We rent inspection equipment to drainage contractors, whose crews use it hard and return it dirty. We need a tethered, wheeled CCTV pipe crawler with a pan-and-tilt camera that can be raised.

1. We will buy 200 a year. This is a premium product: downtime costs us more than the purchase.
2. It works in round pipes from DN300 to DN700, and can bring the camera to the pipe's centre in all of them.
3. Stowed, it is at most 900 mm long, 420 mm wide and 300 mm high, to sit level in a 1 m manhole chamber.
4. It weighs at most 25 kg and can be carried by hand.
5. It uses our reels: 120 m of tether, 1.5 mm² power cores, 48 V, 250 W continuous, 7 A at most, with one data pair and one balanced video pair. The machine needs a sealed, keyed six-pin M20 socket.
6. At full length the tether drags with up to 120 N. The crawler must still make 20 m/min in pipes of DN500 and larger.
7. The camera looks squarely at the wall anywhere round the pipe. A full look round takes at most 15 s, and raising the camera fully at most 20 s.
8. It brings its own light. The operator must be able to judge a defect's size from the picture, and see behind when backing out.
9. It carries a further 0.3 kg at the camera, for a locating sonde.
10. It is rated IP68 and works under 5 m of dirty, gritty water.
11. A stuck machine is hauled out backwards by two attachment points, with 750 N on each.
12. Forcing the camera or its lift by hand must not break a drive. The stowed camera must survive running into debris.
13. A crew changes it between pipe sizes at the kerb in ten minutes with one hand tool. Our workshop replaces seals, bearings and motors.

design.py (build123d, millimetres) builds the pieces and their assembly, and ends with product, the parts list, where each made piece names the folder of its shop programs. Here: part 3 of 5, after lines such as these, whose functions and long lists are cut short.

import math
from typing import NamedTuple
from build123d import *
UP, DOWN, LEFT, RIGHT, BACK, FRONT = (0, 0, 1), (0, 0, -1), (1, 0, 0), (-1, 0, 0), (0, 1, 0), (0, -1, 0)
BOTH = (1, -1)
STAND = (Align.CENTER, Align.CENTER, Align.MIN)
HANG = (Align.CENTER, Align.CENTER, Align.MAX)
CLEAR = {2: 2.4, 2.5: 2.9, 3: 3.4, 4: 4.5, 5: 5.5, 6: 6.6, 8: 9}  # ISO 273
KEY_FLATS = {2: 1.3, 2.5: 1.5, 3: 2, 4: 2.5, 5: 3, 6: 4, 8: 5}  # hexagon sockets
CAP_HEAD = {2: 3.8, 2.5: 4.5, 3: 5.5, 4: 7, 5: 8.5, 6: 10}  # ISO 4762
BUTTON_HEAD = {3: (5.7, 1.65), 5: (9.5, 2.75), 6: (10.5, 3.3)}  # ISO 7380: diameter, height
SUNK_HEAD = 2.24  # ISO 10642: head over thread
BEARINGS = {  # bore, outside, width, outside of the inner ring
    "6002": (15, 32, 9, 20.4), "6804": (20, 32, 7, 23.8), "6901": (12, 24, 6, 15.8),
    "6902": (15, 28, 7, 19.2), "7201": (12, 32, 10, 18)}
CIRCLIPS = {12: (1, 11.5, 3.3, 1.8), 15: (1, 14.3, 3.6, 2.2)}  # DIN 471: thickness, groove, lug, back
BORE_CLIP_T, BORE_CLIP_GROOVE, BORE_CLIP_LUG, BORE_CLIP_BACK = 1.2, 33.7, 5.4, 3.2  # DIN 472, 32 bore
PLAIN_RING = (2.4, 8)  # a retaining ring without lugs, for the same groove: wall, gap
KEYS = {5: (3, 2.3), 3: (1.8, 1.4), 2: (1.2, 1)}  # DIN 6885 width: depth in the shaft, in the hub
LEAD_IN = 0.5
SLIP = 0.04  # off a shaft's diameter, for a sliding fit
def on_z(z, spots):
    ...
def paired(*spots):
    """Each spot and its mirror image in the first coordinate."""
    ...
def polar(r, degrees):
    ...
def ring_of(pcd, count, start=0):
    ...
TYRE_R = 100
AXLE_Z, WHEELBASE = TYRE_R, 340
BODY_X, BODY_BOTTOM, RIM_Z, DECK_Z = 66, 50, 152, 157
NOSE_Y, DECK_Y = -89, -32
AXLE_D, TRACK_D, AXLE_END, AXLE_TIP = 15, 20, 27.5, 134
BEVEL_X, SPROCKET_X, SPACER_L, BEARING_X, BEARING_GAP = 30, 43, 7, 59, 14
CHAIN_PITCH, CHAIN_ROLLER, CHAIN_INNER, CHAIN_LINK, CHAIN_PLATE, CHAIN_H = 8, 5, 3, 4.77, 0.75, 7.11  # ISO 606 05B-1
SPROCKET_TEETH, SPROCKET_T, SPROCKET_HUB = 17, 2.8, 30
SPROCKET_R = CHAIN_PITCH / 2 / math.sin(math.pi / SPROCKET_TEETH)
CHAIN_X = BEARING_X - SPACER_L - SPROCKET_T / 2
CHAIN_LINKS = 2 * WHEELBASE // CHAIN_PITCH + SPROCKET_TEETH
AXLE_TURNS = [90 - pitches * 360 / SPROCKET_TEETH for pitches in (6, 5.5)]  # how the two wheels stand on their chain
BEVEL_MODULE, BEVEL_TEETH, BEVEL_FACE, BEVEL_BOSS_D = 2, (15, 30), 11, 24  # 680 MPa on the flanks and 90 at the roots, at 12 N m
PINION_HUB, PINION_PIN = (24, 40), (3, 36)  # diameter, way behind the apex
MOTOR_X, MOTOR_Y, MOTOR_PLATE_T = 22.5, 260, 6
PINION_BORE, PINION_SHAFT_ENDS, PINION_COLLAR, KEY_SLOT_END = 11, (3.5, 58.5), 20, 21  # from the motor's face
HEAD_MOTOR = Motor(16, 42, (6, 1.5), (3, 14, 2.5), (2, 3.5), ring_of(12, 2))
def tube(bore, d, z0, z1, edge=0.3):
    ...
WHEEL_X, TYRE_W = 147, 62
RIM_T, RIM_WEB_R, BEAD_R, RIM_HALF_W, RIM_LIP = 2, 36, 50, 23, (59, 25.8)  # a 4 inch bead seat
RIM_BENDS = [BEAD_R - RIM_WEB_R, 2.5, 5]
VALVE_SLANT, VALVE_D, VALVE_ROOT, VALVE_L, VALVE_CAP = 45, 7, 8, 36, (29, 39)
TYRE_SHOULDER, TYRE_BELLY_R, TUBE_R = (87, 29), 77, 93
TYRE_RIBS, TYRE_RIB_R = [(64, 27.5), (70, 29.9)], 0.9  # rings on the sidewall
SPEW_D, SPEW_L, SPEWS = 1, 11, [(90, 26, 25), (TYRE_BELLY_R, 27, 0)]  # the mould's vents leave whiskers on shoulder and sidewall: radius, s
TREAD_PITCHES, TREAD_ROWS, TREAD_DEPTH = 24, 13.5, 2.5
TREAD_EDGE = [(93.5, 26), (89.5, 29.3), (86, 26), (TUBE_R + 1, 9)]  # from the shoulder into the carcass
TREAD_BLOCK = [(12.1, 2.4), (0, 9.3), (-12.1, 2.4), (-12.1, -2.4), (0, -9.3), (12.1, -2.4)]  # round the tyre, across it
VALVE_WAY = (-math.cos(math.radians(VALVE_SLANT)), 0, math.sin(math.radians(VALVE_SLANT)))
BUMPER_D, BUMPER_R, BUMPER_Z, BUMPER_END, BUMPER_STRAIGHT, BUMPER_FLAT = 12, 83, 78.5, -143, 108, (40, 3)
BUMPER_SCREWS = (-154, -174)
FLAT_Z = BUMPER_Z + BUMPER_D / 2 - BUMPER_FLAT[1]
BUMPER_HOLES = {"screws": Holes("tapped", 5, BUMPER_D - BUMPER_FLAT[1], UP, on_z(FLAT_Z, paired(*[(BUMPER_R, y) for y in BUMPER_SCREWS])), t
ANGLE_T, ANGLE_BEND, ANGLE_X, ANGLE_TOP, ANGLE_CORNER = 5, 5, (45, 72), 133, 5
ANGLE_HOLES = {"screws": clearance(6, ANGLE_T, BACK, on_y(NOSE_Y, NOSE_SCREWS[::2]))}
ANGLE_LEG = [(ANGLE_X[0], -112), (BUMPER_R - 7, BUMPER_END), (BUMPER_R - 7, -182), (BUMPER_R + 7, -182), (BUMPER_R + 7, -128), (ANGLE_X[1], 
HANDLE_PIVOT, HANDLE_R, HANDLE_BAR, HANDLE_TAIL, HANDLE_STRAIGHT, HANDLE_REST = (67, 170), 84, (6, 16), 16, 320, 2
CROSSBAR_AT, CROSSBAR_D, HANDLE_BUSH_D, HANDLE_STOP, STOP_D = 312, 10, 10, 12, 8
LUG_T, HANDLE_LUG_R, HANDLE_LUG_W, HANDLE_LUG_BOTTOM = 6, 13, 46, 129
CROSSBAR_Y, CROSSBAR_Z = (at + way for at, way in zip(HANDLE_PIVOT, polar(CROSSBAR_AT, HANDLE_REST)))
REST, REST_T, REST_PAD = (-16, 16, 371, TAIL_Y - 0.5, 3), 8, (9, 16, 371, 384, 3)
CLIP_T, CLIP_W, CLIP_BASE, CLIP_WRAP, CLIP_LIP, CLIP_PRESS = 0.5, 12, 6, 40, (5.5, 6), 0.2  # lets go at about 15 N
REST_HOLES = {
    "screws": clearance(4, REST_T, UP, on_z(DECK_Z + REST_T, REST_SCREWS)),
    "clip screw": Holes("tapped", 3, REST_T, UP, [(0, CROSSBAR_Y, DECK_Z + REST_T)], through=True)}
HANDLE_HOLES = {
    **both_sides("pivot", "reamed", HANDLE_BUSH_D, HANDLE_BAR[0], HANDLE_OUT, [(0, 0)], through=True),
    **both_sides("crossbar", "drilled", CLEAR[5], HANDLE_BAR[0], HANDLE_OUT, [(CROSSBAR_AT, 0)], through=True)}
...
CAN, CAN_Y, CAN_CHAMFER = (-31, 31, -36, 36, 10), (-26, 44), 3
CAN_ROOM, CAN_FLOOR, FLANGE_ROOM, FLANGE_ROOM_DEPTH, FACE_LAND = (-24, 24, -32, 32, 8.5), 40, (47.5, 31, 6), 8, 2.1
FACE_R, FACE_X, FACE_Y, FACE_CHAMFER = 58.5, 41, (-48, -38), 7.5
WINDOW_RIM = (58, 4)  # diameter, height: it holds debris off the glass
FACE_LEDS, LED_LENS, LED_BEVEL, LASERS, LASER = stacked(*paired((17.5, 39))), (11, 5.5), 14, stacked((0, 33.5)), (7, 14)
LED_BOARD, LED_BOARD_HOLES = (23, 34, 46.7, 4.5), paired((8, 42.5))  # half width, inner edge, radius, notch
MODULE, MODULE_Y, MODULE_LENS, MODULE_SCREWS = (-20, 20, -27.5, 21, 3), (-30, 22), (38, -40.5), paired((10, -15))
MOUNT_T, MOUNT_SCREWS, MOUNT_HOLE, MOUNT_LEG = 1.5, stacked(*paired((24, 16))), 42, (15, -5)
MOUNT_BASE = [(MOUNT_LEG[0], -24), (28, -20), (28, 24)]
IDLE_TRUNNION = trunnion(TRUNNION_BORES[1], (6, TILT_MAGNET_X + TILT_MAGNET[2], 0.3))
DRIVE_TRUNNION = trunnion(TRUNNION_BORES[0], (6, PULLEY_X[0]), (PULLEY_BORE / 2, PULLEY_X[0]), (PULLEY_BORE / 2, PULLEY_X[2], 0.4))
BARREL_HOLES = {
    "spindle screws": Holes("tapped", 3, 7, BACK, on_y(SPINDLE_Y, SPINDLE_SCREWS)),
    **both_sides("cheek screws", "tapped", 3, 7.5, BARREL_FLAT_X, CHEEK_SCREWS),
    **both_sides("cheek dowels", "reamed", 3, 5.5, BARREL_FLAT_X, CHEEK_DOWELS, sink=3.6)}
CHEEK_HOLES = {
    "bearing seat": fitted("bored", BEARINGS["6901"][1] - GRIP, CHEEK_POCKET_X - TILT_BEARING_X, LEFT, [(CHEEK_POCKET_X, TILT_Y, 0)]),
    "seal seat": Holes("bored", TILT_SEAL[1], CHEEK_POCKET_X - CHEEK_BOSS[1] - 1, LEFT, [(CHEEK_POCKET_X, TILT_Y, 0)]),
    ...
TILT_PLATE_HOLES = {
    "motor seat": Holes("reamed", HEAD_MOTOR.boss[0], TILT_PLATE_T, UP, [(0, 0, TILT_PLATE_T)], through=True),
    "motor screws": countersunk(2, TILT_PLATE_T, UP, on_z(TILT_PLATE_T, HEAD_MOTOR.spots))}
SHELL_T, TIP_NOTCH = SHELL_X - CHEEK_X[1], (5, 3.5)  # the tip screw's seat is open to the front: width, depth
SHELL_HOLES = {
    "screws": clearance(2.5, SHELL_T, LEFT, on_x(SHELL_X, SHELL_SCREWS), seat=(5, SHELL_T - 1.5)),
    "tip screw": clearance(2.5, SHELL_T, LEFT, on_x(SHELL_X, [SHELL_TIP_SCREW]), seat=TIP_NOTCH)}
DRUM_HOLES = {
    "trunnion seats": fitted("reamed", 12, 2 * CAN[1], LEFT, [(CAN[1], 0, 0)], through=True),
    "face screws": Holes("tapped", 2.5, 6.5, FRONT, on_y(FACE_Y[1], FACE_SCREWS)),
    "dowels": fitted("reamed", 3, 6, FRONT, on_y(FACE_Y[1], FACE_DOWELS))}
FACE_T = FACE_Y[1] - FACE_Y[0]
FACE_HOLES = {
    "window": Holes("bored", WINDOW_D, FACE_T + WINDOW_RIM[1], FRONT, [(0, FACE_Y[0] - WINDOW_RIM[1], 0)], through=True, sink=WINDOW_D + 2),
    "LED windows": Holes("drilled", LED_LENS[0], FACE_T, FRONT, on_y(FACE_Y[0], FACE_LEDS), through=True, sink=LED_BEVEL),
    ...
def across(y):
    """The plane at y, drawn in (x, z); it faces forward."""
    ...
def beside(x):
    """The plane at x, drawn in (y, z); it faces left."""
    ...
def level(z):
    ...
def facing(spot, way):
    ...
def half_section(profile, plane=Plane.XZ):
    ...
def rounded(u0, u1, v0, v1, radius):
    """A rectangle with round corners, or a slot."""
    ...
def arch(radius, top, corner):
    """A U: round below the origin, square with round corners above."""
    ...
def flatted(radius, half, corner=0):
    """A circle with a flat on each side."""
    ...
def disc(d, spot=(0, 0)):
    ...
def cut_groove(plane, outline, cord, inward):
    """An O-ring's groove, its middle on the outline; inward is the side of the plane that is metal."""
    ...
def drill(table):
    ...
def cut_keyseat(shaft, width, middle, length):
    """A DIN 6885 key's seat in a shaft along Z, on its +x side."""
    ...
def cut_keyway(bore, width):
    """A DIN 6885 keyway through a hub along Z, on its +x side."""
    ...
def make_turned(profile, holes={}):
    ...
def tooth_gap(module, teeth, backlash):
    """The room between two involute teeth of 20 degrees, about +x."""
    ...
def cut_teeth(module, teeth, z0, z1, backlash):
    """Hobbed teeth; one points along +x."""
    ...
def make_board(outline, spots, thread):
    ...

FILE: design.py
def carcass_section():
    crown, lip = (TYRE_R - TREAD_DEPTH, 0), (RIM_LIP[0] + 1, RIM_LIP[1] - 0.4)
    with BuildSketch(Plane.XZ) as section:
        with BuildLine():
            TangentArc(crown, TYRE_SHOULDER, tangent=(0, 1))
            ThreePointArc(TYRE_SHOULDER, (TYRE_BELLY_R, TYRE_W / 2), lip)
            Polyline(lip, (RIM_LIP[0] - 2, RIM_HALF_W), (BEAD_R + RIM_BENDS[1], RIM_HALF_W), (BEAD_R, RIM_HALF_W - RIM_BENDS[1]), (BEAD_R, 15), (56, 17))
            ThreePointArc((56, 17), (76, 26), (88, 18))
            TangentArc((TUBE_R, 0), (88, 18), tangent=(0, 1))
            Line((TUBE_R, 0), crown)
        make_face()
        with Locations(*TYRE_RIBS):
            Circle(TYRE_RIB_R)
        mirror(about=Plane.XZ)
    return section.sketch


def tread_section():
    with BuildSketch(Plane.XZ) as section:
        with BuildLine():
            ThreePointArc(TREAD_EDGE[0], (TYRE_R, 0), (TREAD_EDGE[0][0], -TREAD_EDGE[0][1]))
            Polyline(*TREAD_EDGE, *[(r, -z) for r, z in TREAD_EDGE[::-1]])
        make_face()
    return section.sketch


def make_tyre():
    pitch = 360 / TREAD_PITCHES
    with BuildPart() as sector:  # one pitch of the tread: five rows of hexagons, every other one half a pitch on
        for row in range(-2, 3):
            for middle in (0, pitch) if row % 2 else (pitch / 2,):
                x, y = polar(1, middle)
                with BuildSketch(Plane(origin=(0, 0, row * TREAD_ROWS), x_dir=(-y, x, 0), z_dir=(x, y, 0)).offset(TYRE_R - 16)):
                    Polygon(*[(u * (1 - 0.02 * row**2), v) for u, v in TREAD_BLOCK], align=None)
                extrude(amount=17)
        revolve(tread_section(), Axis.Z, pitch, mode=Mode.INTERSECT)
        revolve(carcass_section(), Axis.Z, pitch)
        for r, z, lean in SPEWS:
            along, outward = polar(1, lean)
            with BuildSketch(*[facing((*polar(r, pitch / 2), side * z), (*polar(outward, pitch / 2), side * along)) for side in BOTH]):
                Circle(SPEW_D / 2)
            extrude(amount=SPEW_L)
    skin = [face for face in sector.faces() if 0.01 < math.degrees(math.atan2(face.center().Y, face.center().X)) < pitch - 0.01]
    with BuildPart() as tyre:
        add(Solid(Shell([face.rotate(Axis.Z, k * pitch) for k in range(TREAD_PITCHES) for face in skin])), clean=False)
    return tyre.part


def make_inner_tube():
    with BuildPart() as ring:
        with BuildSketch(Plane.XZ):
            with Locations(((BEAD_R + TUBE_R) / 2, 0)):
                Circle((TUBE_R - BEAD_R) / 2)
                Circle((TUBE_R - BEAD_R) / 2 - 1.5, mode=Mode.SUBTRACT)
        revolve(axis=Axis.Z)
        with Locations(facing((BEAD_R, 0, 0), VALVE_WAY)):
            Cylinder(VALVE_D / 2 + 0.05, 2 * VALVE_ROOT, mode=Mode.SUBTRACT)
    return ring.part


def make_valve_stem():
    return make_turned([(1.5, -VALVE_ROOT), (VALVE_D / 2, -VALVE_ROOT), (VALVE_D / 2, VALVE_L), (1.5, VALVE_L)])


def make_valve_cap():
    with BuildPart() as cap:
        add(hexagon(9, *VALVE_CAP, 1))
        Cylinder(VALVE_D / 2, VALVE_L, align=STAND, mode=Mode.SUBTRACT)
    return cap.part


# ================================================================ bumper and handle
def make_bumper(holes=BUMPER_HOLES):
    turn_y = BUMPER_END - BUMPER_STRAIGHT
    with BuildPart() as bumper:
        with BuildLine(level(BUMPER_Z)) as path:
            Line((BUMPER_R, BUMPER_END), (BUMPER_R, turn_y))
            ThreePointArc((BUMPER_R, turn_y), (0, turn_y - BUMPER_R), (-BUMPER_R, turn_y))
            Line((-BUMPER_R, turn_y), (-BUMPER_R, BUMPER_END))
        sweep(across(BUMPER_END) * disc(BUMPER_D, (BUMPER_R, BUMPER_Z)), path.wire())
        with Locations((0, BUMPER_END, FLAT_Z)):
            Box(3 * BUMPER_R, 2 * BUMPER_FLAT[0], BUMPER_D, align=STAND, mode=Mode.SUBTRACT)
        drill(holes)
    return bumper.part


def make_left_angle(holes=ANGLE_HOLES):
    bend_y, bend_z = NOSE_Y - ANGLE_T - ANGLE_BEND, FLAT_Z + ANGLE_T + ANGLE_BEND
    with BuildPart() as angle:
        with BuildSketch(across(NOSE_Y)) as upright:
            with Locations((ANGLE_X[0], bend_z)):
                Rectangle(ANGLE_X[1] - ANGLE_X[0], ANGLE_TOP - bend_z, align=Align.MIN)
            fillet(upright.vertices().group_by(Axis.Y)[-1], ANGLE_CORNER)
        extrude(amount=ANGLE_T)
        revolve(angle.faces().sort_by(Axis.Z)[0], Axis((0, bend_y, bend_z), RIGHT), 90)
        with BuildSketch(level(FLAT_Z)) as leg:
            Polygon((ANGLE_X[0], bend_y), *ANGLE_LEG, (ANGLE_X[1], bend_y), align=None)
            fillet([v for v in leg.vertices() if v.Y < bend_y - 1], ANGLE_CORNER)
            with Locations(*[(BUMPER_R, y) for y in BUMPER_SCREWS]):
                Circle(CLEAR[5] / 2, mode=Mode.SUBTRACT)
        extrude(amount=ANGLE_T)
        drill(holes)
    return angle.part


def make_right_angle(holes=ANGLE_HOLES):
    with BuildPart() as angle:
        add(make_left_angle(holes))
        mirror(about=Plane.YZ, mode=Mode.REPLACE)
    return angle.part


def make_handle(holes=HANDLE_HOLES):
    with BuildPart() as handle:
        with BuildLine() as path:
            Line((HANDLE_R, -HANDLE_TAIL), (HANDLE_R, HANDLE_STRAIGHT))
            ThreePointArc((HANDLE_R, HANDLE_STRAIGHT), (0, HANDLE_STRAIGHT + HANDLE_R), (-HANDLE_R, HANDLE_STRAIGHT))
            Line((-HANDLE_R, HANDLE_STRAIGHT), (-HANDLE_R, -HANDLE_TAIL))
        with BuildSketch(across(-HANDLE_TAIL)):
            with Locations((HANDLE_R, 0)):
                Rectangle(*HANDLE_BAR)
        sweep(path=path.wire())
        drill(holes)
    return handle.part


def make_handle_lug(holes=HANDLE_LUG_HOLES):
    with BuildPart() as lug:
        with BuildSketch() as plate:
            bottom = HANDLE_LUG_BOTTOM - HANDLE_PIVOT[1]
            half = [(HANDLE_LUG_W / 2, bottom), (HANDLE_LUG_W / 2, -HANDLE_STOP), (HANDLE_LUG_R - 3, HANDLE_LUG_R)]
            Polygon(*half, *[(-x, y) for x, y in half[::-1]], align=None)
            fillet(plate.vertices(), 5)
        extrude(amount=LUG_T)
        drill(holes)
    return lug.part


def make_handle_bush():
    return make_turned(HANDLE_BUSH)


def make_handle_rest(holes=REST_HOLES):
    """The crossbar lies on its two pads."""
    with BuildPart() as rest:
        extrude(level(DECK_Z) * rounded(*REST), amount=REST_T)
        with BuildSketch(level(DECK_Z)):
            add(rounded(*REST_PAD))
            mirror(about=Plane.YZ)
        extrude(amount=CROSSBAR_Z - CROSSBAR_D / 2 - DECK_Z)
        drill(holes)
    return rest.part


def make_crossbar(holes=CROSSBAR_HOLES):
    return make_turned(CROSSBAR, holes)


# ================================================================ lift
def make_lift_housing(holes=HOUSING_HOLES):
    front, step, back = HOUSING_Y
    shoulder = HOUSING_TOP - HOUSING_CHAMFER
    with BuildPart() as housing:
        with BuildSketch(level(DECK_Z)) as plan:
            half = [(HOUSING_FRONT_X, front), (HOUSING_FRONT_X, step - 4), (HOUSING_X, step), (HOUSING_X, back)]
            Polygon(*half, *[(-x, y) for x, y in half[::-1]], align=None)
            rows = plan.vertices().group_by(Axis.Y)
            fillet(rows[1], 8.5)
            rows = plan.vertices().group_by(Axis.Y)
            chamfer(rows[0] + rows[-1], 2)
        extrude(amount=HOUSING_TOP - DECK_Z)
        with BuildSketch(across(back)):  # the roof
            half = [(HOUSING_X, DECK_Z), (HOUSING_X, shoulder), (HOUSING_X - HOUSING_CHAMFER, HOUSING_TOP)]
            Polygon(*half, *[(-x, z) for x, z in half[::-1]], align=None)
        extrude(amount=back - front, mode=Mode.INTERSECT)
        with Locations((0, step, shoulder)):
            Box(2 * HOUSING_X, step, HOUSING_CHAMFER, align=(Align.CENTER, Align.MAX, Align.MIN), mode=Mode.SUBTRACT)
        extrude(level(DECK_Z) * rounded(*HOUSING_FLANGE), amount=HOUSING_FLANGE_T)
        extrude(level(CABLE_POCKET_Z) * rounded(*CABLE_POCKET), amount=HOUSING_TOP - CABLE_POCKET_Z, mode=Mode.SUBTRACT)
        extrude(level(DECK_Z) * rounded(*MOTOR_ROOM), amount=MOTOR_ROOM_Z - DECK_Z, mode=Mode.SUBTRACT)
        extrude(level(DECK_Z) * rounded(*WHEEL_ROOM), amount=WHEEL_ROOM_Z - DECK_Z, mode=Mode.SUBTRACT)
        extrude(level(DECK_Z) * rounded(*REAR_ROOM), amount=REAR_ROOM_Z - DECK_Z, mode=Mode.SUBTRACT)
        cut_groove(level(DECK_Z), rounded(*HOUSING_SEAL), 1.5, 1)
        drill(holes)
    return housing.part


def make_shaft_cap(holes=SHAFT_CAP_HOLES):
    return make_turned(SHAFT_CAP, holes)


def make_lift_shaft(holes=LIFT_SHAFT_HOLES, ground=True):
    with BuildPart() as shaft:
        revolve(half_section(LIFT_SHAFT), Axis.Z)
        if ground:
            with BuildSketch(level(CAP_IN), level(-SHAFT_END)):  # the seals' tracks, from the circlips' grooves outward
                Circle(AXLE_D)
                Circle(LIFT_TRACK_D / 2, mode=Mode.SUBTRACT)
            extrude(amount=SHAFT_END - CAP_IN, mode=Mode.SUBTRACT)
        cut_keyseat(AXLE_D, 5, 0, LIFT_KEY_L)
        with BuildSketch(level(ARM_X), level(-SHAFT_END)):  # squares that drive the arms
            Circle(AXLE_D)
            Rectangle(SQUARE - SLIP, SQUARE - SLIP, mode=Mode.SUBTRACT)
        extrude(amount=SHAFT_END - ARM_X, mode=Mode.SUBTRACT)
        drill(holes)
    return shaft.part


def make_clutch_hub():
    """Keyed to the lift shaft, between its bearings; it carries the angle sensor's magnet, so a slip loses nothing."""
    with BuildPart() as hub:
        revolve(half_section(CLUTCH_HUB), Axis.Z)
        with BuildSketch(level(CLUTCH_FLATS_X)):
            Circle(CLUTCH_D)
            Rectangle(2 * CLUTCH_D, CLUTCH_FLATS - SLIP, mode=Mode.SUBTRACT)
        extrude(amount=-CLUTCH_END, mode=Mode.SUBTRACT)
        cut_keyway(AXLE_D, 5)
    return hub.part


def make_clutch_plate():
    with BuildPart() as plate:
        with BuildSketch():
            Circle(CLUTCH_FLANGE[0] / 2)
            add(flatted(CLUTCH_D / 2 + 0.5, CLUTCH_FLATS / 2, 3), rotation=90, mode=Mode.SUBTRACT)
        extrude(amount=CLUTCH_PLATE_T)
    return plate.part


def worm_groove(r):
    """Half the width of the worm's groove at radius r."""
    return WORM_LEAD / 4 + BACKLASH / 2 + (r - WORM_D / 2) * math.tan(math.radians(20))


def make_worm(holes=WORM_HOLES):
    root, over = WORM_D / 2 - 1.25 * WORM_MODULE, WORM_D / 2 + 1.2 * WORM_MODULE
    section = half_section([(root, -worm_groove(root)), (over, -worm_groove(over)), (over, worm_groove(over)), (root, worm_groove(root))])
    turn = Solid.sweep(section.face(), Edge.make_helix(WORM_LEAD, WORM_LEAD, WORM_D / 2), is_frenet=True)
    with BuildPart() as worm:
        revolve(half_section(WORM), Axis.Z)
        for k in range(-4, 3):
            with Locations((0, 0, WORM_PHASE + k * WORM_LEAD)):
                add(turn, mode=Mode.SUBTRACT)
        drill(holes)
    return worm.part


def make_worm_block(holes=BLOCK_HOLES):
    with BuildPart() as block:
        with BuildSketch(across(BLOCK_Y[1])):
            (side, wing), tongue = BLOCK_X, WHEEL_ROOM[1] - 0.1  # the tongue locates it in the housing
            half = [(side, -BLOCK_Z), (side, BLOCK_SEAT - BLOCK_WING), (wing, BLOCK_SEAT - BLOCK_WING), (wing, BLOCK_SEAT), (tongue, BLOCK_SEAT), (tongue, BLOCK_Z)]
            Polygon(*half, *[(-x, z) for x, z in half[::-1]], align=None)
        extrude(amount=BLOCK_Y[1] - BLOCK_Y[0])
        extrude(level(BLOCK_SEAT - BLOCK_WING) * rounded(*BLOCK_POCKET), amount=BLOCK_Z, mode=Mode.SUBTRACT)  # the wheel dips in here
        drill(holes)
    return block.part


def make_motor_flange(holes=FLANGE_HOLES):
    with BuildPart() as flange:
        extrude(across(0) * rounded(-BLOCK_Z, BLOCK_Z, -BLOCK_Z, BLOCK_Z, 3), amount=FLANGE_T)
        drill(holes)
    return flange.part

def make_front_arm(holes=ARM_HOLES):
    foot, straight, blended = ARM_FOOT
    with BuildPart() as arm:
        with BuildSketch():
            with BuildLine():
                for side in BOTH:
                    FilletPolyline((0, side * foot / 2), (straight, side * foot / 2), (blended, side * ARM_W / 2), (ARM_L, side * ARM_W / 2), radius=40)
                ThreePointArc((0, foot / 2), (-foot / 2, 0), (0, -foot / 2))
                ThreePointArc((ARM_L, ARM_W / 2), (ARM_L + ARM_W / 2, 0), (ARM_L, -ARM_W / 2))
            make_face()
        extrude(amount=ARM_T)
        if holes:
            drill({"bush": holes["bush"]})
            Box(SQUARE, SQUARE, ARM_T, align=STAND, mode=Mode.SUBTRACT)
    return arm.part


def link_outline(shift=0):
    """A rear arm from the side; shift draws its foot so much further out, as it lies in the flat."""
    with BuildSketch() as outline:
        with BuildLine():
            for side in BOTH:
                Polyline((-shift, side * LINK_W / 2), (LINK_TAPER, side * LINK_W / 2), (ARM_L, side * LINK_TIP_R))
            ThreePointArc((-shift, LINK_W / 2), (-shift - LINK_W / 2, 0), (-shift, -LINK_W / 2))
            ThreePointArc((ARM_L, LINK_TIP_R), (ARM_L + LINK_TIP_R, 0), (ARM_L, -LINK_TIP_R))
        make_face()
    return outline.sketch


def make_rear_arm(holes=LINK_HOLES):
    middle, run = LINK_T / 2, JOGGLE / math.tan(math.radians(JOGGLE_ANGLE))
    with BuildPart() as arm:
        with BuildSketch(Plane.XZ):  # joggled outward at its foot, to clear the housing
            with BuildLine():
                FilletPolyline((-LINK_W, JOGGLE + middle), (JOGGLE_AT, JOGGLE + middle), (JOGGLE_AT + run, middle), (ARM_L + LINK_W, middle), radius=JOGGLE_R + middle)
                offset(amount=middle)
            make_face()
        extrude(amount=LINK_W, both=True)
        extrude(link_outline(), amount=JOGGLE + LINK_T + 1, both=True, mode=Mode.INTERSECT)
        drill(holes)
    return arm.part


def make_brace(holes=BRACE_HOLES):
    return make_turned(BRACE, holes)


def make_arm_post():
    return make_turned(ARM_POST)


def make_link_post():
    return make_turned(LINK_POST)


def make_foot_post():
    return make_turned(FOOT_POST)


def make_strut_post():
    return make_turned(STRUT_POST)


# ================================================================ carrier and lamps
def carrier_seal():
    return arch(CAVITY_R + 2.3, CAVITY_TOP + 2.3, 7.8)


def carrier_notch():
    return rounded(-EAR_X, EAR_X, LINK_PIVOT[1] - EAR_R, CARRIER_TOP + 2 * NOTCH_R, NOTCH_R)


def make_carrier(holes=CARRIER_HOLES):
    front, back = CARRIER_Y
    with BuildPart() as carrier:
        with BuildSketch(across(back)):
            Circle(CARRIER_X)
            Rectangle(2 * CARRIER_X, CARRIER_TOP, align=(Align.CENTER, Align.MIN))
        extrude(amount=back - front)
        extrude(across(back) * carrier_notch(), amount=back - EAR_ROOT, mode=Mode.SUBTRACT)
        with BuildSketch(beside(EAR_X), beside(-CARRIER_X)):  # ears for the rear arms
            with Locations(LINK_PIVOT):
                Circle(EAR_R)
                Rectangle(LINK_PIVOT[0] - back, 2 * EAR_R, align=(Align.MAX, Align.CENTER))
        extrude(amount=CARRIER_X - EAR_X)
        extrude(across(front) * disc(CARRIER_NOSE_D - SLIP), amount=front - YOKE_Y)
        chamfer(carrier.faces().sort_by(Axis.Y)[0].edges(), LEAD_IN)
        extrude(across(back) * arch(CAVITY_R, CAVITY_TOP, BOARD_ROOM[4]), amount=back - LEDGE_Y, mode=Mode.SUBTRACT)
        extrude(across(LEDGE_Y) * rounded(*PINION_ROOM), amount=LEDGE_Y - GEAR_FLOOR, mode=Mode.SUBTRACT)
        extrude(across(LEDGE_Y) * rounded(*BOARD_ROOM), amount=LEDGE_Y - CAVITY_FLOOR, mode=Mode.SUBTRACT)
        for spot in PAN_BOARD_HOLES:
            extrude(across(CAVITY_FLOOR) * disc(PAN_BOARD_BOSS[0], spot), amount=-PAN_BOARD_BOSS[1])
        drill(holes)
        if holes:
            extrude(across(FRONT_BEARING_Y + BEARINGS["6804"][2]) * disc(BORE_CLIP_GROOVE), amount=-BORE_CLIP_T - 0.1, mode=Mode.SUBTRACT)
    return carrier.part


def make_pan_plate(holes=PAN_PLATE_HOLES):
    """Piloted in the gear room; it carries the rear pan bearing, the motor, the slip ring and the angle sensor."""
    (front, flange, back), pilot = PAN_PLATE_Y, GEAR_ROOM_D / 2 - SLIP / 2
    with BuildPart() as plate:
        extrude(across(flange) * arch(pilot, PAN_PLATE_TOP, 3), amount=flange - LEDGE_Y)
        with BuildSketch(across(LEDGE_Y)) as spigot:
            Circle(pilot)
            SlotCenterPoint((0, PAN_MOTOR_Z / 2), (0, PAN_MOTOR_Z), PAN_LOBE_D)
            fillet([v for v in spigot.vertices() if abs(math.hypot(v.X, v.Y) - pilot) < 1e-6 and v.Y > 1], 3.5)
        extrude(amount=LEDGE_Y - front)
        extrude(across(back) * disc(PAN_CUP_D), amount=back - flange)
        drill(holes)
    return plate.part


def make_pan_board():
    with BuildSketch() as outline:
        add(rounded(*PAN_BOARD))
        SlotCenterPoint((0, PAN_BOARD[2]), (0, LAMP_WIRES_Z), 2 * PAN_BOARD_NOTCH, mode=Mode.SUBTRACT)  # for the lamp wires
    return make_board(outline.sketch, PAN_BOARD_HOLES, 2.5)


def make_carrier_lid(holes=LID_HOLES):
    def boss(wall):
        with BuildSketch() as shape:
            Circle(LID_BOSS[0] - wall)
            SlotCenterPoint((0, LID_NECK[1] / 2), (0, LID_NECK[1]), 2 * (LID_NECK[0] - wall))
            fillet([v for v in shape.vertices() if abs(math.hypot(v.X, v.Y) - LID_BOSS[0] + wall) < 1e-6 and v.Y > 1], 8.5 + wall)
        return shape.sketch

    seat = across(CARRIER_Y[1])
    with BuildPart() as lid:
        extrude(seat * arch(CARRIER_X, LID_TOP, 6), amount=-LID_T)
        extrude(seat * boss(0), amount=CARRIER_Y[1] - LID_BOSS[1])
        extrude(seat * disc(2 * LID_TOWER[0], (0, PAN_MOTOR_Z)), amount=CARRIER_Y[1] - LID_TOWER[1])
        chamfer(lid.faces().sort_by(Axis.Y)[-1].edges(), 1)
        extrude(seat * boss(LID_WALL), amount=CARRIER_Y[1] - LID_BOSS[1] + LID_T, mode=Mode.SUBTRACT)
        extrude(seat * disc(2 * (LID_TOWER[0] - LID_WALL), (0, PAN_MOTOR_Z)), amount=CARRIER_Y[1] - LID_TOWER[1] + LID_WALL, mode=Mode.SUBTRACT)
        cut_groove(seat, carrier_seal(), 1.5, -1)
        drill(holes)
    return lid.part


def crescent(ears=LAMP_EARS):
    with BuildSketch() as shape:
        SlotArc(CenterArc((0, 0), CRESCENT_R, 90 - CRESCENT_HALF, 2 * CRESCENT_HALF, mode=Mode.PRIVATE), CRESCENT_W)
        if ears:
            with Locations(*ears):
                Circle(LAMP_EAR_R)
            roots = [v for v in shape.vertices() for ear in ears if abs(math.dist((v.X, v.Y), ear) - LAMP_EAR_R) < 1e-4
                     and min(math.dist((v.X, v.Y), lamp) for lamp in LAMPS) < CRESCENT_W / 2 + 0.1]
            fillet(roots, LAMP_FILLET)
    return shape.sketch


def wire_channel():
    with BuildSketch() as channel:
        for x, z in LAMP_WIRES:
            SlotCenterPoint((x / 2, (z + LAMP_WIRES_Z) / 2), (x, z), CHANNEL[0])
    return channel.sketch


def make_lamp_yoke(holes=YOKE_HOLES):
    pod_x, pod_z = PODS[0]
    with BuildPart() as yoke:
        with BuildSketch(across(CARRIER_Y[0])) as outline:
            Circle(CARRIER_X)
            Rectangle(2 * CARRIER_X, pod_z, align=(Align.CENTER, Align.MIN))
            with Locations((0, pod_z)):
                SlotCenterToCenter(2 * pod_x, POD_D)
                Rectangle(2 * YOKE_NECK_X, LAMPS[0][1] - pod_z, align=(Align.CENTER, Align.MIN))
            add(crescent(ears=()))
            fillet([v for v in outline.vertices() if v.Y > 1 and min(abs(abs(v.X) - x) for x in (CARRIER_X, YOKE_NECK_X)) < 1e-6], LAMP_FILLET)
        extrude(amount=YOKE_T)
        extrude(across(CARRIER_Y[0]) * wire_channel(), amount=CHANNEL[1], mode=Mode.SUBTRACT)
        for spot in LAMP_WIRES:
            cut_groove(across(YOKE_Y), disc(WIRE_RING + 1.5, spot), 1.5, -1)
        drill(holes)
    return yoke.part


def make_wire_sleeve():
    """Potted into the yoke; its O-ring seals the lamp wires' way into the carrier."""
    return make_turned(WIRE_SLEEVE)


def make_lamp_housing(holes=LAMP_HOLES):
    with BuildPart() as housing:
        extrude(across(YOKE_Y) * crescent(), amount=YOKE_Y - LAMP_Y)
        drill(holes)
    return housing.part


def make_lamp_plate(holes=LAMP_PLATE_HOLES):
    with BuildPart() as plate:
        extrude(across(LAMP_Y) * crescent(), amount=LAMP_PLATE_T)
        chamfer(plate.faces().sort_by(Axis.Y)[0].edges(), LEAD_IN)
        drill(holes)
    return plate.part


def make_pod(holes=POD_HOLES):
    return make_turned(POD, holes)


def make_bezel():
    return make_turned(BEZEL)


# ================================================================ camera
def make_spindle(holes=SPINDLE_HOLES):
    with BuildPart() as spindle:
        revolve(half_section(SPINDLE), Axis.Z)
        for middle in PAN_KEYS_Y:
            cut_keyseat(20, PAN_KEY[0], middle, PAN_KEY[1])
        Box(*GAS_WAY, 4 * SPINDLE_END, mode=Mode.SUBTRACT)
        drill(holes)
    return spindle.part


def make_pan_spacer():
    with BuildPart() as spacer:
        revolve(half_section(PAN_SPACER), Axis.Z)
        cut_keyway(20, PAN_KEY[0])
    return spacer.part


def make_pan_nut():
    """Bears on the rear bearing's inner ring, and carries the angle sensor's magnet; it is set with thread locker."""
    with BuildPart() as nut:
        revolve(half_section(PAN_NUT), Axis.Z)
        with Locations((0, 0, PAN_NUT_L)):
            Box(2 * MAGNET[0], *PAN_NUT_SLOT, align=HANG, mode=Mode.SUBTRACT)
    return nut.part


def make_pan_gear():
    with BuildPart() as gear:
        revolve(half_section(PAN_GEAR), Axis.Z)
        cut_teeth(PAN_MODULE, PAN_TEETH[1], *PAN_GEAR_Y, BACKLASH / 2)
    return gear.part


def make_pan_pinion(holes=PINION_HOLES):
    with BuildPart() as pinion:
        revolve(half_section(PAN_PINION), Axis.Z)
        cut_teeth(PAN_MODULE, PAN_TEETH[0], *PAN_GEAR_Y, BACKLASH / 2)
        drill(holes)
    return pinion.part


def make_barrel(holes=BARREL_HOLES):
    with BuildPart() as barrel:
        revolve(half_section(BARREL, Plane.XY), Axis.Y)
        extrude(Plane.YZ * rounded(*BARREL_ROOM), amount=BARREL_R, both=True, mode=Mode.SUBTRACT)
        for way in BOTH:  # flats for the cheeks
            with Locations((way * (BARREL_FLAT_X + BARREL_R / 2), COLLAR_Y, 0)):
                Box(BARREL_R, 2 * BARREL_R, 2 * BARREL_R, align=(Align.CENTER, Align.MAX, Align.CENTER), mode=Mode.SUBTRACT)
            cut_groove(beside(way * BARREL_FLAT_X), rounded(*BARREL_SEAL), 1.5, -way)
        cut_groove(across(SPINDLE_Y), disc(SPINDLE_RING + 1.5), 1.5, 1)
        drill(holes)
    return barrel.part


def cheek_outline(half, radius, back):
    with BuildSketch() as outline:
        tip = TILT_Y - math.sqrt(radius**2 - half**2)
        with BuildLine():
            FilletPolyline((tip, half), (back, half), (back, -half), (tip, -half), radius=2)
            ThreePointArc((tip, -half), (TILT_Y - radius, 0), (tip, half))
        make_face()
    return outline.sketch


def motor_slot(width):
    half = width / 2
    return rounded(TILT_MOTOR_Y - BELT_TRAVEL - half, TILT_MOTOR_Y + BELT_TRAVEL + half, -half, half, half)


def make_cheek(holes=CHEEK_HOLES):
    with BuildPart() as cheek:
        extrude(beside(BARREL_FLAT_X) * cheek_outline(CHEEK_Z, CHEEK_R, COLLAR_Y - 0.2), amount=CHEEK_X[1] - BARREL_FLAT_X)
        with Locations((CHEEK_X[0], BARREL_Y[0], 0)):  # the drum swings clear ahead of the pad
            Box(CHEEK_R, 4 * CHEEK_R, 4 * CHEEK_R, align=(Align.MAX, Align.MAX, Align.CENTER), mode=Mode.SUBTRACT)
        extrude(beside(CHEEK_BOSS[1]) * disc(CHEEK_BOSS[0], (TILT_Y, 0)), amount=CHEEK_X[0] - CHEEK_BOSS[1])
        extrude(beside(CHEEK_POCKET_X) * rounded(*CHEEK_POCKET), amount=CHEEK_X[1] - CHEEK_POCKET_X, mode=Mode.SUBTRACT)
        extrude(beside(CHEEK_X[0]) * motor_slot(TILT_PLATE_D + 0.4), amount=CHEEK_POCKET_X - CHEEK_X[0], mode=Mode.SUBTRACT)
        extrude(beside(BARREL_FLAT_X) * motor_slot(HEAD_MOTOR.d + 0.5), amount=CHEEK_X[0] - BARREL_FLAT_X, mode=Mode.SUBTRACT)  # in the idle cheek, the plugs pass here
        for y, z in HEAD_BOARD_HOLES:
            extrude(beside(CHEEK_POCKET_X) * disc(HEAD_BOARD_BOSS[0], (HEAD_BOARD_Y + y, z)), amount=HEAD_BOARD_BOSS[1])
        cut_groove(beside(CHEEK_X[1]), rounded(*CHEEK_SEAL), 1.5, -1)
        drill(holes)
    return cheek.part


def tip_notch():
    half = TIP_NOTCH[0] / 2
    return rounded(TILT_Y - SHELL_R - 2 * half, SHELL_TIP_SCREW[0] + half, -half, half, half)


def make_cheek_shell(holes=SHELL_HOLES):
    with BuildPart() as shell:
        extrude(beside(CHEEK_X[1]) * cheek_outline(SHELL_Z, SHELL_R, COLLAR_Y - 0.2), amount=SHELL_T + 1)
        extrude(across(0) * disc(2 * SHELL_CROWN, (SHELL_X - SHELL_CROWN, 0)).rotate(Axis((SHELL_X - SHELL_CROWN, 0, 0), UP), 180),
                amount=2 * SHELL_R - TILT_Y, mode=Mode.INTERSECT)
        extrude(beside(CHEEK_X[1]) * rounded(*CHEEK_POCKET), amount=SHELL_POCKET_X - CHEEK_X[1], mode=Mode.SUBTRACT)
        extrude(beside(SHELL_X - TIP_NOTCH[1]) * tip_notch(), amount=SHELL_T, mode=Mode.SUBTRACT)
        drill(holes)
    return shell.part


def make_tilt_plate(holes=TILT_PLATE_HOLES):
    """Carries the tilt motor; it is slid back against the belt, then clamped by the screws in its slots."""
    with BuildPart() as plate:
        with BuildSketch():
            Circle(TILT_PLATE_D / 2)
            with Locations(*TILT_PLATE_SCREWS):
                SlotCenterToCenter(2 * BELT_TRAVEL, CLEAR[2.5], mode=Mode.SUBTRACT)
        extrude(amount=TILT_PLATE_T)
        drill(holes)
    return plate.part


def face_seal():
    return flatted(*[size + FACE_LAND for size in FLANGE_ROOM])


def make_drum(holes=DRUM_HOLES):
    with BuildPart() as drum:
        extrude(across(CAN_Y[1]) * rounded(*CAN), amount=CAN_Y[1] - CAN_Y[0])
        chamfer(drum.faces().sort_by(Axis.Y)[-1].edges(), CAN_CHAMFER)
        extrude(across(CAN_Y[0]) * flatted(FACE_R, FACE_X), amount=CAN_Y[0] - FACE_Y[1])
        extrude(across(CAN_FLOOR) * rounded(*CAN_ROOM), amount=CAN_FLOOR - FACE_Y[1], mode=Mode.SUBTRACT)
        extrude(across(FACE_Y[1]) * flatted(*FLANGE_ROOM), amount=-FLANGE_ROOM_DEPTH, mode=Mode.SUBTRACT)
        cut_groove(across(FACE_Y[1]), face_seal(), 1.5, -1)
        drill(holes)
    return drum.part


def make_face_plate(holes=FACE_HOLES):
    with BuildPart() as plate:
        extrude(across(FACE_Y[1]) * flatted(FACE_R, FACE_X), amount=FACE_T)
        chamfer(plate.faces().sort_by(Axis.Y)[0].edges(), FACE_CHAMFER)
        extrude(across(FACE_Y[0]) * disc(WINDOW_RIM[0]), amount=WINDOW_RIM[1])
        chamfer(plate.faces().sort_by(Axis.Y)[0].edges(), 1)
        drill(holes)
    return plate.part


def make_idle_trunnion():
    return make_turned(IDLE_TRUNNION)


def make_drive_trunnion():
    return make_turned(DRIVE_TRUNNION)


def make_module_mount():
    bend_y, bend_z = FACE_Y[1] + 2 * MOUNT_T, MODULE[2] + MOUNT_T
    with BuildPart() as mount:
        with BuildSketch(across(FACE_Y[1] + MOUNT_T)) as base:
            half = [(MOUNT_LEG[0], bend_z), *MOUNT_BASE]
            Polygon(*half, *[(-x, z) for x, z in half[::-1]], align=None)
            fillet([v for v in base.vertices() if abs(v.X) > MOUNT_LEG[0] + 1], 3)
            Circle(MOUNT_HOLE / 2, mode=Mode.SUBTRACT)
            with Locations(*MOUNT_SCREWS):
                Circle(CLEAR[2.5] / 2, mode=Mode.SUBTRACT)
        extrude(amount=MOUNT_T)
        revolve(mount.faces().sort_by(Axis.Z)[0], Axis((0, bend_y, bend_z), LEFT), 90)
        with BuildSketch(level(MODULE[2] - MOUNT_T)) as leg:
            with Locations((0, bend_y)):
                Rectangle(2 * MOUNT_LEG[0], MOUNT_LEG[1] - bend_y, align=(Align.CENTER, Align.MIN))
            fillet(leg.vertices().group_by(Axis.Y)[-1], 3)
            with Locations(*MODULE_SCREWS):
                Circle(CLEAR[2] / 2, mode=Mode.SUBTRACT)
        extrude(amount=MOUNT_T)
    return mount.part


def make_head_board():
    w, h, corner = HEAD_BOARD
    return make_board(rounded(-w / 2, w / 2, -h / 2, h / 2, corner), HEAD_BOARD_HOLES, 2.5)


def make_led_board():
    half, inner, radius, notch = LED_BOARD
    with BuildSketch() as outline:
        Circle(radius)
        with Locations((0, inner)):
            Rectangle(2 * half, radius, align=(Align.CENTER, Align.MIN), mode=Mode.INTERSECT)
        add(disc(2 * notch, LASERS[0]), mode=Mode.SUBTRACT)
    return make_board(outline.sketch, LED_BOARD_HOLES, 2)


# ================================================================ bought parts
def cut_hexagon(z, flats, depth):
    with BuildSketch(level(z)) as socket:
        RegularPolygon(flats / 2, 6, major_radius=False)
    extrude(socket.sketch, amount=-depth, mode=Mode.SUBTRACT)


def hexagon(flats, z0, z1, edge=0.3):
    """A hexagon bar with its corners turned off."""
    with BuildPart() as bar:
        with BuildSketch(level(z0)):
            RegularPolygon(flats / 2, 6, major_radius=False)
        extrude(amount=z1 - z0)
        revolve(half_section(tube(0, 1.17 * flats, z0, z1, edge)), Axis.Z, mode=Mode.INTERSECT)
    return bar.part


def make_screw(standard, d, length):
    r, tip = d / 2, [(0, -length), (d / 2, -length, 0.1 * d)]
    with BuildPart() as screw:
        if standard == "ISO4762":
            top, flats, deep = d, d - (0.5 if d < 4 else 1), 0.55 * d
            revolve(half_section([*tip, (r, 0), (CAP_HEAD[d] / 2, 0), (CAP_HEAD[d] / 2, top, 0.08 * d), (0, top)]), Axis.Z)
        elif standard == "ISO10642":
            top, flats, deep, rim = 0, KEY_FLATS[d], 0.4 * d, SUNK_HEAD * r
            revolve(half_section([*tip, (r, r - rim), (rim, 0), (0, 0)]), Axis.Z)
        elif standard == "ISO7380":
            (across_head, top), flats, deep = BUTTON_HEAD[d], KEY_FLATS[d], 0.35 * d
            with BuildSketch(Plane.XZ):
                with BuildLine():
                    Polyline((0.4 * d, top), (0, top), (0, -length), (0.8 * r, -length), (r, 0.2 * r - length), (r, 0), (across_head / 2, 0), (across_head / 2, 0.08 * d))
                    RadiusArc((0.4 * d, top), (across_head / 2, 0.08 * d), 0.95 * d)
                make_face()
            revolve(axis=Axis.Z)
        else:  # ISO 4026
            top, flats, deep = 0, d / 2 if d > 2 else 0.9, 0.39 * length
            revolve(half_section([*tip, (r, 0), (0, 0)]), Axis.Z)
        cut_hexagon(top, flats, deep)
    return screw.part


def make_nut(d, flats, high, collar=0, flange=0):
    with BuildPart() as nut:
        add(hexagon(flats, 0, high, 0.08 * flats))
        if collar:  # holds the nylon ring
            revolve(half_section([(0, high), (0.47 * flats, high), (0.47 * flats, high + collar, 0.7), (0, high + collar)]), Axis.Z)
        if flange:
            revolve(half_section([(0, 0), (flange / 2, 0), (flange / 2, 1), (0.45 * flats, 2), (0, 2)]), Axis.Z)
        Cylinder(d / 2, 30, mode=Mode.SUBTRACT)
    return nut.part


def make_ring_nut(bore, d, high, slot):
    with BuildPart() as nut:
        revolve(half_section(tube(bore, d, 0, high, LEAD_IN)), Axis.Z)
        with PolarLocations(d / 2, 4):
            Box(2 * slot[1], slot[0], high, align=STAND, mode=Mode.SUBTRACT)
    return nut.part


def make_ring(bore, d, length, z0=0):
    return make_turned([(bore / 2, z0), (d / 2, z0), (d / 2, z0 + length), (bore / 2, z0 + length)])


def make_dowel(d, length):
    return make_turned(tube(0, d, 0, length, 0.1 * d))


def make_inner_ring(number):
    bore, _, width, ring = BEARINGS[number]
    return make_turned([(bore / 2, 0, 0.3), (ring / 2, 0), (ring / 2, width), (bore / 2, width, 0.3)])


def make_outer_ring(number):
    _, d, width, ring = BEARINGS[number]
    return make_turned(tube(ring + 0.6, d, 0, width))


def make_lip_seal(shaft, d, width):
    """The lip faces +z. A single seal faces the gas inside, whose 0.7 bar keeps the water out to 7 m."""
    # The dust lip on its back is left out
    r, room = shaft / 2, (d - shaft) / 2
    section = [(0.9, 0), (1, 0.1), (1, 0.9), (0.9, 1), (0.72, 1), (0.72, 0.3), (0.45, 0.3), (0.5, 0.9), (0.28, 0.95), (0, 0.72), (0.22, 0.3), (0.25, 0)]
    return make_turned([(r + u * room, v * width) for u, v in section])


def make_v_ring(shaft, section, width):
    """As fitted: its lip lies on z = 0, and its body is stretched 3 % onto the shaft."""
    shape = [(0, 0.3), (0.85, 0), (1, 0), (1, 0.08), (0.35, 0.4), (1, 0.4), (0.75, 1), (0, 1)]
    return make_turned([(0.97 * shaft / 2 + u * section, v * width) for u, v in shape])


def make_o_ring(bore, cord):
    with BuildPart() as ring:
        Torus((bore + cord) / 2, cord / 2)
    return ring.part


def make_cord_ring(outline, cord):
    """An O-ring as it lies in a groove that isn't round."""
    path = outline.wire()
    with BuildPart() as ring:
        with BuildSketch(Plane(origin=path @ 0, x_dir=UP, z_dir=path % 0)):
            Circle(cord / 2)
        sweep(path=path, transition=Transition.ROUND)
    return ring.part


def make_circlip(shaft):
    thickness, floor, lug, back = CIRCLIPS[shaft]
    with BuildPart() as clip:
        with BuildSketch():
            add(disc(floor + 1.6 * back, (0, 0.2 * back)))
            with Locations((0, -0.3 * floor)):
                Rectangle(10, shaft, align=(Align.CENTER, Align.MAX))
            Circle(floor / 2 + lug, mode=Mode.INTERSECT)
            Circle(floor / 2, mode=Mode.SUBTRACT)
            Rectangle(3.3, 2 * shaft, align=(Align.CENTER, Align.MAX), mode=Mode.SUBTRACT)
            with Locations(*paired((3.3, -math.sqrt((floor / 2 + lug / 2) ** 2 - 3.3**2)))):
                Circle(0.85, mode=Mode.SUBTRACT)
        extrude(amount=thickness)
    return clip.part


def make_plain_ring():
    outer, (wall, gap) = BORE_CLIP_GROOVE / 2, PLAIN_RING
    with BuildPart() as ring:
        with BuildSketch():
            Circle(outer)
            Circle(outer - wall, mode=Mode.SUBTRACT)
            Rectangle(gap, 2 * outer, align=(Align.CENTER, Align.MAX), mode=Mode.SUBTRACT)
        extrude(amount=BORE_CLIP_T)
    return ring.part


def make_bore_clip():
    outer = BORE_CLIP_GROOVE / 2
    with BuildPart() as clip:
        with BuildSketch():
            Circle(outer)
            add(disc(2 * outer - 1.6 * BORE_CLIP_BACK, (0, -0.2 * BORE_CLIP_BACK)), mode=Mode.SUBTRACT)
            with Locations((0, -0.6 * outer)):
                Rectangle(16, outer, align=(Align.CENTER, Align.MAX))
            Circle(outer, mode=Mode.INTERSECT)
            Circle(outer - BORE_CLIP_LUG, mode=Mode.SUBTRACT)
            Rectangle(6.6, 2 * outer, align=(Align.CENTER, Align.MAX), mode=Mode.SUBTRACT)
            with Locations(*paired((5.6, BORE_CLIP_LUG / 2 + 0.9 - outer))):
                Circle(1.1, mode=Mode.SUBTRACT)
        extrude(amount=BORE_CLIP_T)
    return clip.part


def make_key(shaft, width, length):
    with BuildPart() as key:
        with BuildSketch(beside(shaft / 2 - KEYS[width][0])):
            SlotOverall(length, width, rotation=90)
        extrude(amount=width)
    return key.part


def make_bush(bore, d, length, flange, t):
    return make_turned([(bore / 2 + 0.02, -t, 0.3), (flange / 2, -t), (flange / 2, 0), (d / 2, 0), (d / 2, length - t, 0.4), (bore / 2 + 0.02, length - t)])


def make_standoff(d, flats, length):
    with BuildPart() as standoff:
        add(hexagon(flats, 0, length, 0.2))
        Cylinder(d / 2, 6, align=HANG)
        with Locations((0, 0, length)):
            Cylinder(d / 2, min(length - 1, 7), align=HANG, mode=Mode.SUBTRACT)
    return standoff.part


def make_gear_motor(motor):
    """The face lies on z = 0, the shaft points up."""
    r, gearbox = motor.d / 2, 0.42 * motor.length
    with BuildPart() as case:
        revolve(half_section([
            (0, -motor.length), (r - 0.5, -motor.length, 0.8), (r - 0.5, -gearbox), (r, -gearbox), (r, 0, 0.3), (motor.boss[0] / 2 - SLIP / 2, 0),
            (motor.boss[0] / 2 - SLIP / 2, motor.boss[1], 0.3), (motor.shaft[0] / 2 + 0.03, motor.boss[1]), (motor.shaft[0] / 2 + 0.03, -8), (0, -8)]), Axis.Z)
        with Locations(*motor.spots):
            Cylinder(motor.thread[0] / 2, motor.thread[1], align=HANG, mode=Mode.SUBTRACT)
    return case.part


def make_motor_shaft(motor):
    """Its flat or key seat faces +x."""
    d, length, flat = motor.shaft
    with BuildPart() as shaft:
        revolve(half_section(tube(0, d - 0.01, -8, length, 0.2)), Axis.Z)
        if motor.key:
            cut_keyseat(d, *motor.key)
        else:
            with Locations((flat - d / 2, 0, motor.boss[1] + 1)):
                Box(d, d, length, align=(Align.MIN, Align.CENTER, Align.MIN), mode=Mode.SUBTRACT)
    return shaft.part

def bevel_gear(teeth, mate, hub, back, phase):
    """A straight bevel gear; the cones' apex is the origin, and a gap lies phase degrees from +x."""
    cone = math.atan2(teeth, mate)
    reach = BEVEL_MODULE * math.hypot(teeth, mate) / 2
    small = 1 - BEVEL_FACE / reach
    along, outward = Vector(math.sin(cone), 0, math.cos(cone)), Vector(math.cos(cone), 0, -math.sin(cone))

    def point(height, size=1.0):
        spot = (along * reach + outward * height * BEVEL_MODULE) * size
        return spot.X, spot.Z

    plan = tooth_gap(BEVEL_MODULE, teeth / math.cos(cone), 1.5 * BACKLASH).face().translate((-BEVEL_MODULE * teeth / math.cos(cone) / 2, 0, 0))
    ends = [Plane(origin=along * reach * size, x_dir=outward, z_dir=along) * scale(plan, size, about=(0, 0, 0), mode=Mode.PRIVATE).face() for size in (small - 0.05, 1.05)]
    gap = Solid.make_loft([end.outer_wire() for end in ends], ruled=True)
    with BuildPart() as gear:
        toe, heel = point(-1.6, small), point(-1.6)
        revolve(half_section([(0, toe[1]), toe, point(1, small), point(1), heel, (hub / 2, heel[1]), (hub / 2, back, 0.3), (0, back)]), Axis.Z)
        with PolarLocations(0, teeth, phase):
            add(gap, mode=Mode.SUBTRACT)
    return gear.part


def make_bevel_wheel():
    with BuildPart() as wheel:
        add(bevel_gear(*BEVEL_TEETH[::-1], SPROCKET_HUB, SPROCKET_X - MOTOR_X, 180 - AXLE_TURNS[1]))
        revolve(half_section(tube(0, BEVEL_BOSS_D, BEVEL_X - MOTOR_X, SPROCKET_X - MOTOR_X)), Axis.Z)  # the circlip bears on this boss
        Cylinder(AXLE_D / 2, 60, mode=Mode.SUBTRACT)
        cut_keyway(AXLE_D, 5)
    return wheel.part


def make_bevel_pinion():
    """A tooth faces the wheel, at -y; the cross pin lies along x."""
    with BuildPart() as pinion:
        add(bevel_gear(*BEVEL_TEETH, *PINION_HUB, -90 + 180 / BEVEL_TEETH[0]))
        Cylinder(PINION_BORE / 2, PINION_HUB[1], align=STAND, mode=Mode.SUBTRACT)
        with Locations(facing((0, 0, PINION_PIN[1]), LEFT)):
            Cylinder(PINION_PIN[0] / 2, 2 * PINION_HUB[0], mode=Mode.SUBTRACT)
    return pinion.part


def make_worm_wheel():
    """Throated: its teeth wrap round the worm, and are crowned as an oversize hob leaves them. One points along +x."""
    hob = Axis((WORM_WHEEL_R + WORM_D, 0, 0), BACK)
    gap = tooth_gap(WORM_MODULE, WORM_TEETH, BACKLASH).face().rotate(hob, -35)
    room = Solid.revolve(gap, 70, hob).rotate(Axis.X, -WORM_HELIX)
    with BuildPart() as wheel:
        revolve(half_section(WORM_WHEEL), Axis.Z)
        Torus(WORM_CENTRES, WORM_D / 2 - WORM_MODULE, mode=Mode.SUBTRACT)
        with PolarLocations(0, WORM_TEETH, 180 / WORM_TEETH):
            add(room, mode=Mode.SUBTRACT)
    return wheel.part


def make_sprocket():
    """A tooth gap lies over the keyway."""
    seat, tip, z0, z1 = 0.505 * CHAIN_ROLLER, SPROCKET_R + 2.2, CHAIN_X - SPROCKET_T / 2, CHAIN_X + SPROCKET_T / 2
    with BuildPart() as sprocket:
        revolve(half_section([(AXLE_D / 2, SPROCKET_X), (SPROCKET_HUB / 2, SPROCKET_X, 0.5), (SPROCKET_HUB / 2, z0), (tip, z0, 0.6), (tip, z1, 0.6), (AXLE_D / 2, z1)]), Axis.Z)
        with BuildSketch(level(z0)):
            with PolarLocations(SPROCKET_R, SPROCKET_TEETH):
                Circle(seat)
                Polygon((-0.4 * seat, -0.9 * seat), (3, -1.55 * seat), (3, 1.55 * seat), (-0.4 * seat, 0.9 * seat), align=None)
        extrude(amount=SPROCKET_T, mode=Mode.SUBTRACT)
        cut_keyway(AXLE_D, 5)
    return sprocket.part


def chain_pins():
    """Round the loop from the top of the front sprocket."""
    run, wrap, pins = WHEELBASE / CHAIN_PITCH, SPROCKET_TEETH / 2, []
    for k in range(CHAIN_LINKS // 2):
        x, y = polar(SPROCKET_R, 90 - 180 * max(k - run, 0) / wrap)
        pins.append(Vector(min(k, run) * CHAIN_PITCH + x, y))
    return pins + [Vector(WHEELBASE, 0) - pin for pin in pins]


def make_chain():
    pins = chain_pins()
    links = [Location((a + b) / 2, math.degrees(math.atan2((b - a).Y, (b - a).X))) for a, b in zip(pins, pins[1:] + pins[:1])]
    with BuildPart() as chain:
        for first, high, inside, outside in ((0, CHAIN_H, CHAIN_INNER / 2, CHAIN_LINK / 2), (1, CHAIN_H - 0.8, CHAIN_LINK / 2, CHAIN_LINK / 2 + CHAIN_PLATE)):
            with BuildSketch(level(inside), level(-outside)):
                with Locations(*links[first::2]):
                    SlotCenterToCenter(CHAIN_PITCH, high)
            extrude(amount=outside - inside, clean=False)
        with BuildSketch(level(-CHAIN_INNER / 2)):
            with Locations(*pins):
                Circle(CHAIN_ROLLER / 2)
        extrude(amount=CHAIN_INNER, clean=False)
    return chain.part


def belt_point(s, height):
    """s along the belt from the top of the large pulley, height outside its pitch line."""
    (r1, r2), a = PULLEY_R, BELT_SLANT
    if s < BELT_RUN:
        return (r1 + height) * math.sin(a) + s * math.cos(a), (r1 + height) * math.cos(a) - s * math.sin(a)
    s -= BELT_RUN
    if s < r2 * (math.pi - 2 * a):
        x, y = polar(r2 + height, math.degrees(math.pi / 2 - a - s / r2))
        return BELT_CENTRES + x, y
    s -= r2 * (math.pi - 2 * a)
    if s < BELT_RUN:
        return BELT_CENTRES + (r2 + height) * math.sin(a) - s * math.cos(a), -(r2 + height) * math.cos(a) - s * math.sin(a)
    return polar(r1 + height, math.degrees(a - math.pi / 2 - (s - BELT_RUN) / r1))


def make_belt():
    tooth = [(side * u, -BELT_LAND - depth) for side in (-1, 1) for u, depth in BELT_TOOTH[::side]]
    top = [belt_point(s, BELT_BACK) for s in (0, BELT_RUN)]
    with BuildPart() as belt:
        with BuildSketch(level(-BELT_W / 2)):
            with BuildLine():
                Line(*top)
                ThreePointArc(top[1], (BELT_CENTRES + PULLEY_R[1] + BELT_BACK, 0), (top[1][0], -top[1][1]))
                Line(*[(x, -y) for x, y in top])
                ThreePointArc((top[0][0], -top[0][1]), (-PULLEY_R[0] - BELT_BACK, 0), top[0])
            make_face()
            Polygon(*[belt_point((k + 0.5) * BELT_PITCH + u, h) for k in range(BELT_TEETH) for u, h in tooth], align=None, mode=Mode.SUBTRACT)
        extrude(amount=BELT_W)
    return belt.part


def make_pulley(which, bore):
    """The large one has its flange inside, the small one outside, so that the belt slides on. A groove and the set screw lie along +x."""
    r, (start, end, hub_end) = PULLEY_R[which] - BELT_LAND - 0.03, PULLEY_X
    sections = ([(r + 1.7, start), (r + 1.7, start + 0.5), (r, start + 0.5), (r, end), (PULLEY_RECESS[0] / 2, end), (PULLEY_RECESS[0] / 2, TILT_SPRING_X), (bore / 2, TILT_SPRING_X)],
                [(r, start), (r, end - 0.5), (r + 1.7, end - 0.5), (r + 1.7, end), (PULLEY_HUB / 2, end), (PULLEY_HUB / 2, hub_end), (bore / 2, hub_end)])
    with BuildPart() as pulley:
        revolve(half_section([(bore / 2, start), *sections[which]]), Axis.Z)
        with BuildSketch(level(start if which else start + 0.5)):
            with PolarLocations(r, PULLEY_TEETH[which]):
                SlotOverall(2.6, 2.05)
        extrude(amount=end - start - 0.5, mode=Mode.SUBTRACT)
        if which:
            with Locations(facing((0, 0, PULLEY_SCREW_X), LEFT)):
                Cylinder(1.25, r, align=STAND, mode=Mode.SUBTRACT)
    return pulley.part


def make_disc_spring(bore, d, t, height):
    """As fitted: its rim stands on z = 0."""
    return make_turned([(d / 2, 0), (d / 2, t), (bore / 2, height), (bore / 2, height - t)])


def make_handle_clip():
    """Its jaws are drawn a little into the crossbar that they press on."""
    high, r = CROSSBAR_Z - DECK_Z - REST_T, (CROSSBAR_D + CLIP_T) / 2
    jaw = [(u - CLIP_PRESS, high + v) for u, v in (polar(r, angle) for angle in (-CLIP_WRAP, 0, CLIP_WRAP))]
    with BuildPart() as clip:
        with BuildSketch(Plane.YZ):
            with BuildLine():
                Polyline(jaw[0], *paired((CLIP_BASE, CLIP_T / 2)), (-jaw[0][0], jaw[0][1]))
                for side in BOTH:
                    ThreePointArc(*[(side * u, v) for u, v in jaw])
                    Line((side * jaw[2][0], jaw[2][1]), (side * CLIP_LIP[0], high + CLIP_LIP[1]))
                offset(amount=CLIP_T / 2)
            make_face()
        extrude(amount=CLIP_W / 2, both=True)
        Cylinder(CLEAR[3] / 2, 4 * CLIP_T, mode=Mode.SUBTRACT)
    return clip.part


def strut_eye(x, way):
    with BuildPart() as eye:
        with Locations((x, 0, 0)):
            Cylinder(STRUT_EYE[0] / 2, STRUT_EYE[1])
            with Locations((way * 6, 0, 0)):
                Box(12, 10, STRUT_EYE[1])
            Cylinder(JOURNAL_D / 2 + 0.05, STRUT_EYE[1], mode=Mode.SUBTRACT)
        with Locations(facing((x, 0, 0), (way, 0, 0))):
            add(make_turned(tube(0, 12, 10, 22, 1.5)))
    return eye.part


def make_strut_tube():
    d, start, end = STRUT_TUBE
    r, rod = d / 2, STRUT_ROD[0] / 2 + 0.05
    with BuildPart() as body:
        add(strut_eye(0, 1))
        with Locations(facing((0, 0, 0), LEFT)):
            add(make_turned([(0, 22), (r - 1, 22, 1.5), (r - 1, start), (r, start, 0.6), (r, start + 12), (r - 0.6, start + 13), (r, start + 14), (r, end, 1.5), (rod, end), (rod, start + 6), (0, start + 6)]))
    return body.part


def make_strut_rod():
    with BuildPart() as rod:
        add(strut_eye(STRUT_L, -1))
        with Locations(facing((STRUT_L - 22, 0, 0), RIGHT)):
            Cylinder(STRUT_ROD[0] / 2, STRUT_ROD[1] - 22, align=STAND)
    return rod.part


def make_fitting(thread, length, flats, high, nose, bore=0):
    """A valve, gland or socket: its thread points down, under a hexagon and a round nose (diameter, height)."""
    with BuildPart() as fitting:
        add(hexagon(flats, 0, high, 0.6))
        revolve(half_section([(0, -length), (thread / 2, -length, 0.5), (thread / 2, 0), (0, 0)]), Axis.Z)
        revolve(half_section([(0, high), (nose[0] / 2, high), (nose[0] / 2, high + nose[1], 0.1 * nose[0]), (0, high + nose[1])]), Axis.Z)
        if bore:
            Cylinder(bore / 2, 200, mode=Mode.SUBTRACT)
    return fitting.part


def make_socket(thread, length, flats, high, nose, pins):
    with BuildPart() as socket:
        add(make_fitting(thread, length, flats, high, nose))
        with Locations((0, 0, high + nose[1])):
            Cylinder(0.34 * nose[0], nose[1] - 1, align=HANG, mode=Mode.SUBTRACT)
            with Locations((0, 0.34 * nose[0], 0)):
                Box(2, 2, nose[1] - 1, align=HANG)  # key
        with Locations(*on_z(high + 1, ring_of(0.36 * nose[0], pins))):
            Cylinder(0.5, nose[1] - 3, align=STAND)
    return socket.part


def make_plug():
    """Its coupling nut screws over the head socket's nose."""
    return make_turned([(6, 0), (7.5, 0, 0.5), (7.5, 11, 0.5), (6.5, 11), (6.5, 24), (4.5, 31), (3, 31), (3, 20), (0, 20), (0, 7), (6, 7)])


def make_cable_guide():
    """A clip round the brace, with an eye across it in which the cable slides as the lift moves."""
    rings = [(facing((0, 0, 0), LEFT), BRACE_D), (facing((0, 0, GUIDE_REACH), FRONT), GUIDE_EYE)]
    with BuildPart() as guide:
        Box(4, 4, GUIDE_REACH, align=STAND)
        for wall, mode in ((GUIDE_WALL, Mode.ADD), (0, Mode.SUBTRACT)):
            for place, bore in rings:
                with Locations(place):
                    Cylinder(bore / 2 + wall, GUIDE_W, mode=mode)
    return guide.part


def make_rear_camera():
    with BuildPart() as camera:
        add(make_fitting(22, 20, 30, 5, (26, 6)))
        with Locations((0, 0, 11)):
            Cylinder(9, 1, align=HANG, mode=Mode.SUBTRACT)
    return camera.part


def make_eye_bolt():
    with BuildPart() as bolt:
        revolve(half_section([(0, -13), (4, -13, 0.7), (4, 0), (10, 0), (10, 2.7), (2.2, 6), (0, 6)]), Axis.Z)
        with Locations(Location((0, 0, 18), (90, 0, 0))):
            Torus(14, 4)
    return bolt.part


def make_block(size, radius, spots=(), d=0):
    with BuildPart() as block:
        with BuildSketch():
            RectangleRounded(*size[:2], radius)
            if spots:
                with Locations(*spots):
                    Circle(d / 2, mode=Mode.SUBTRACT)
        extrude(amount=size[2])
    return block.part
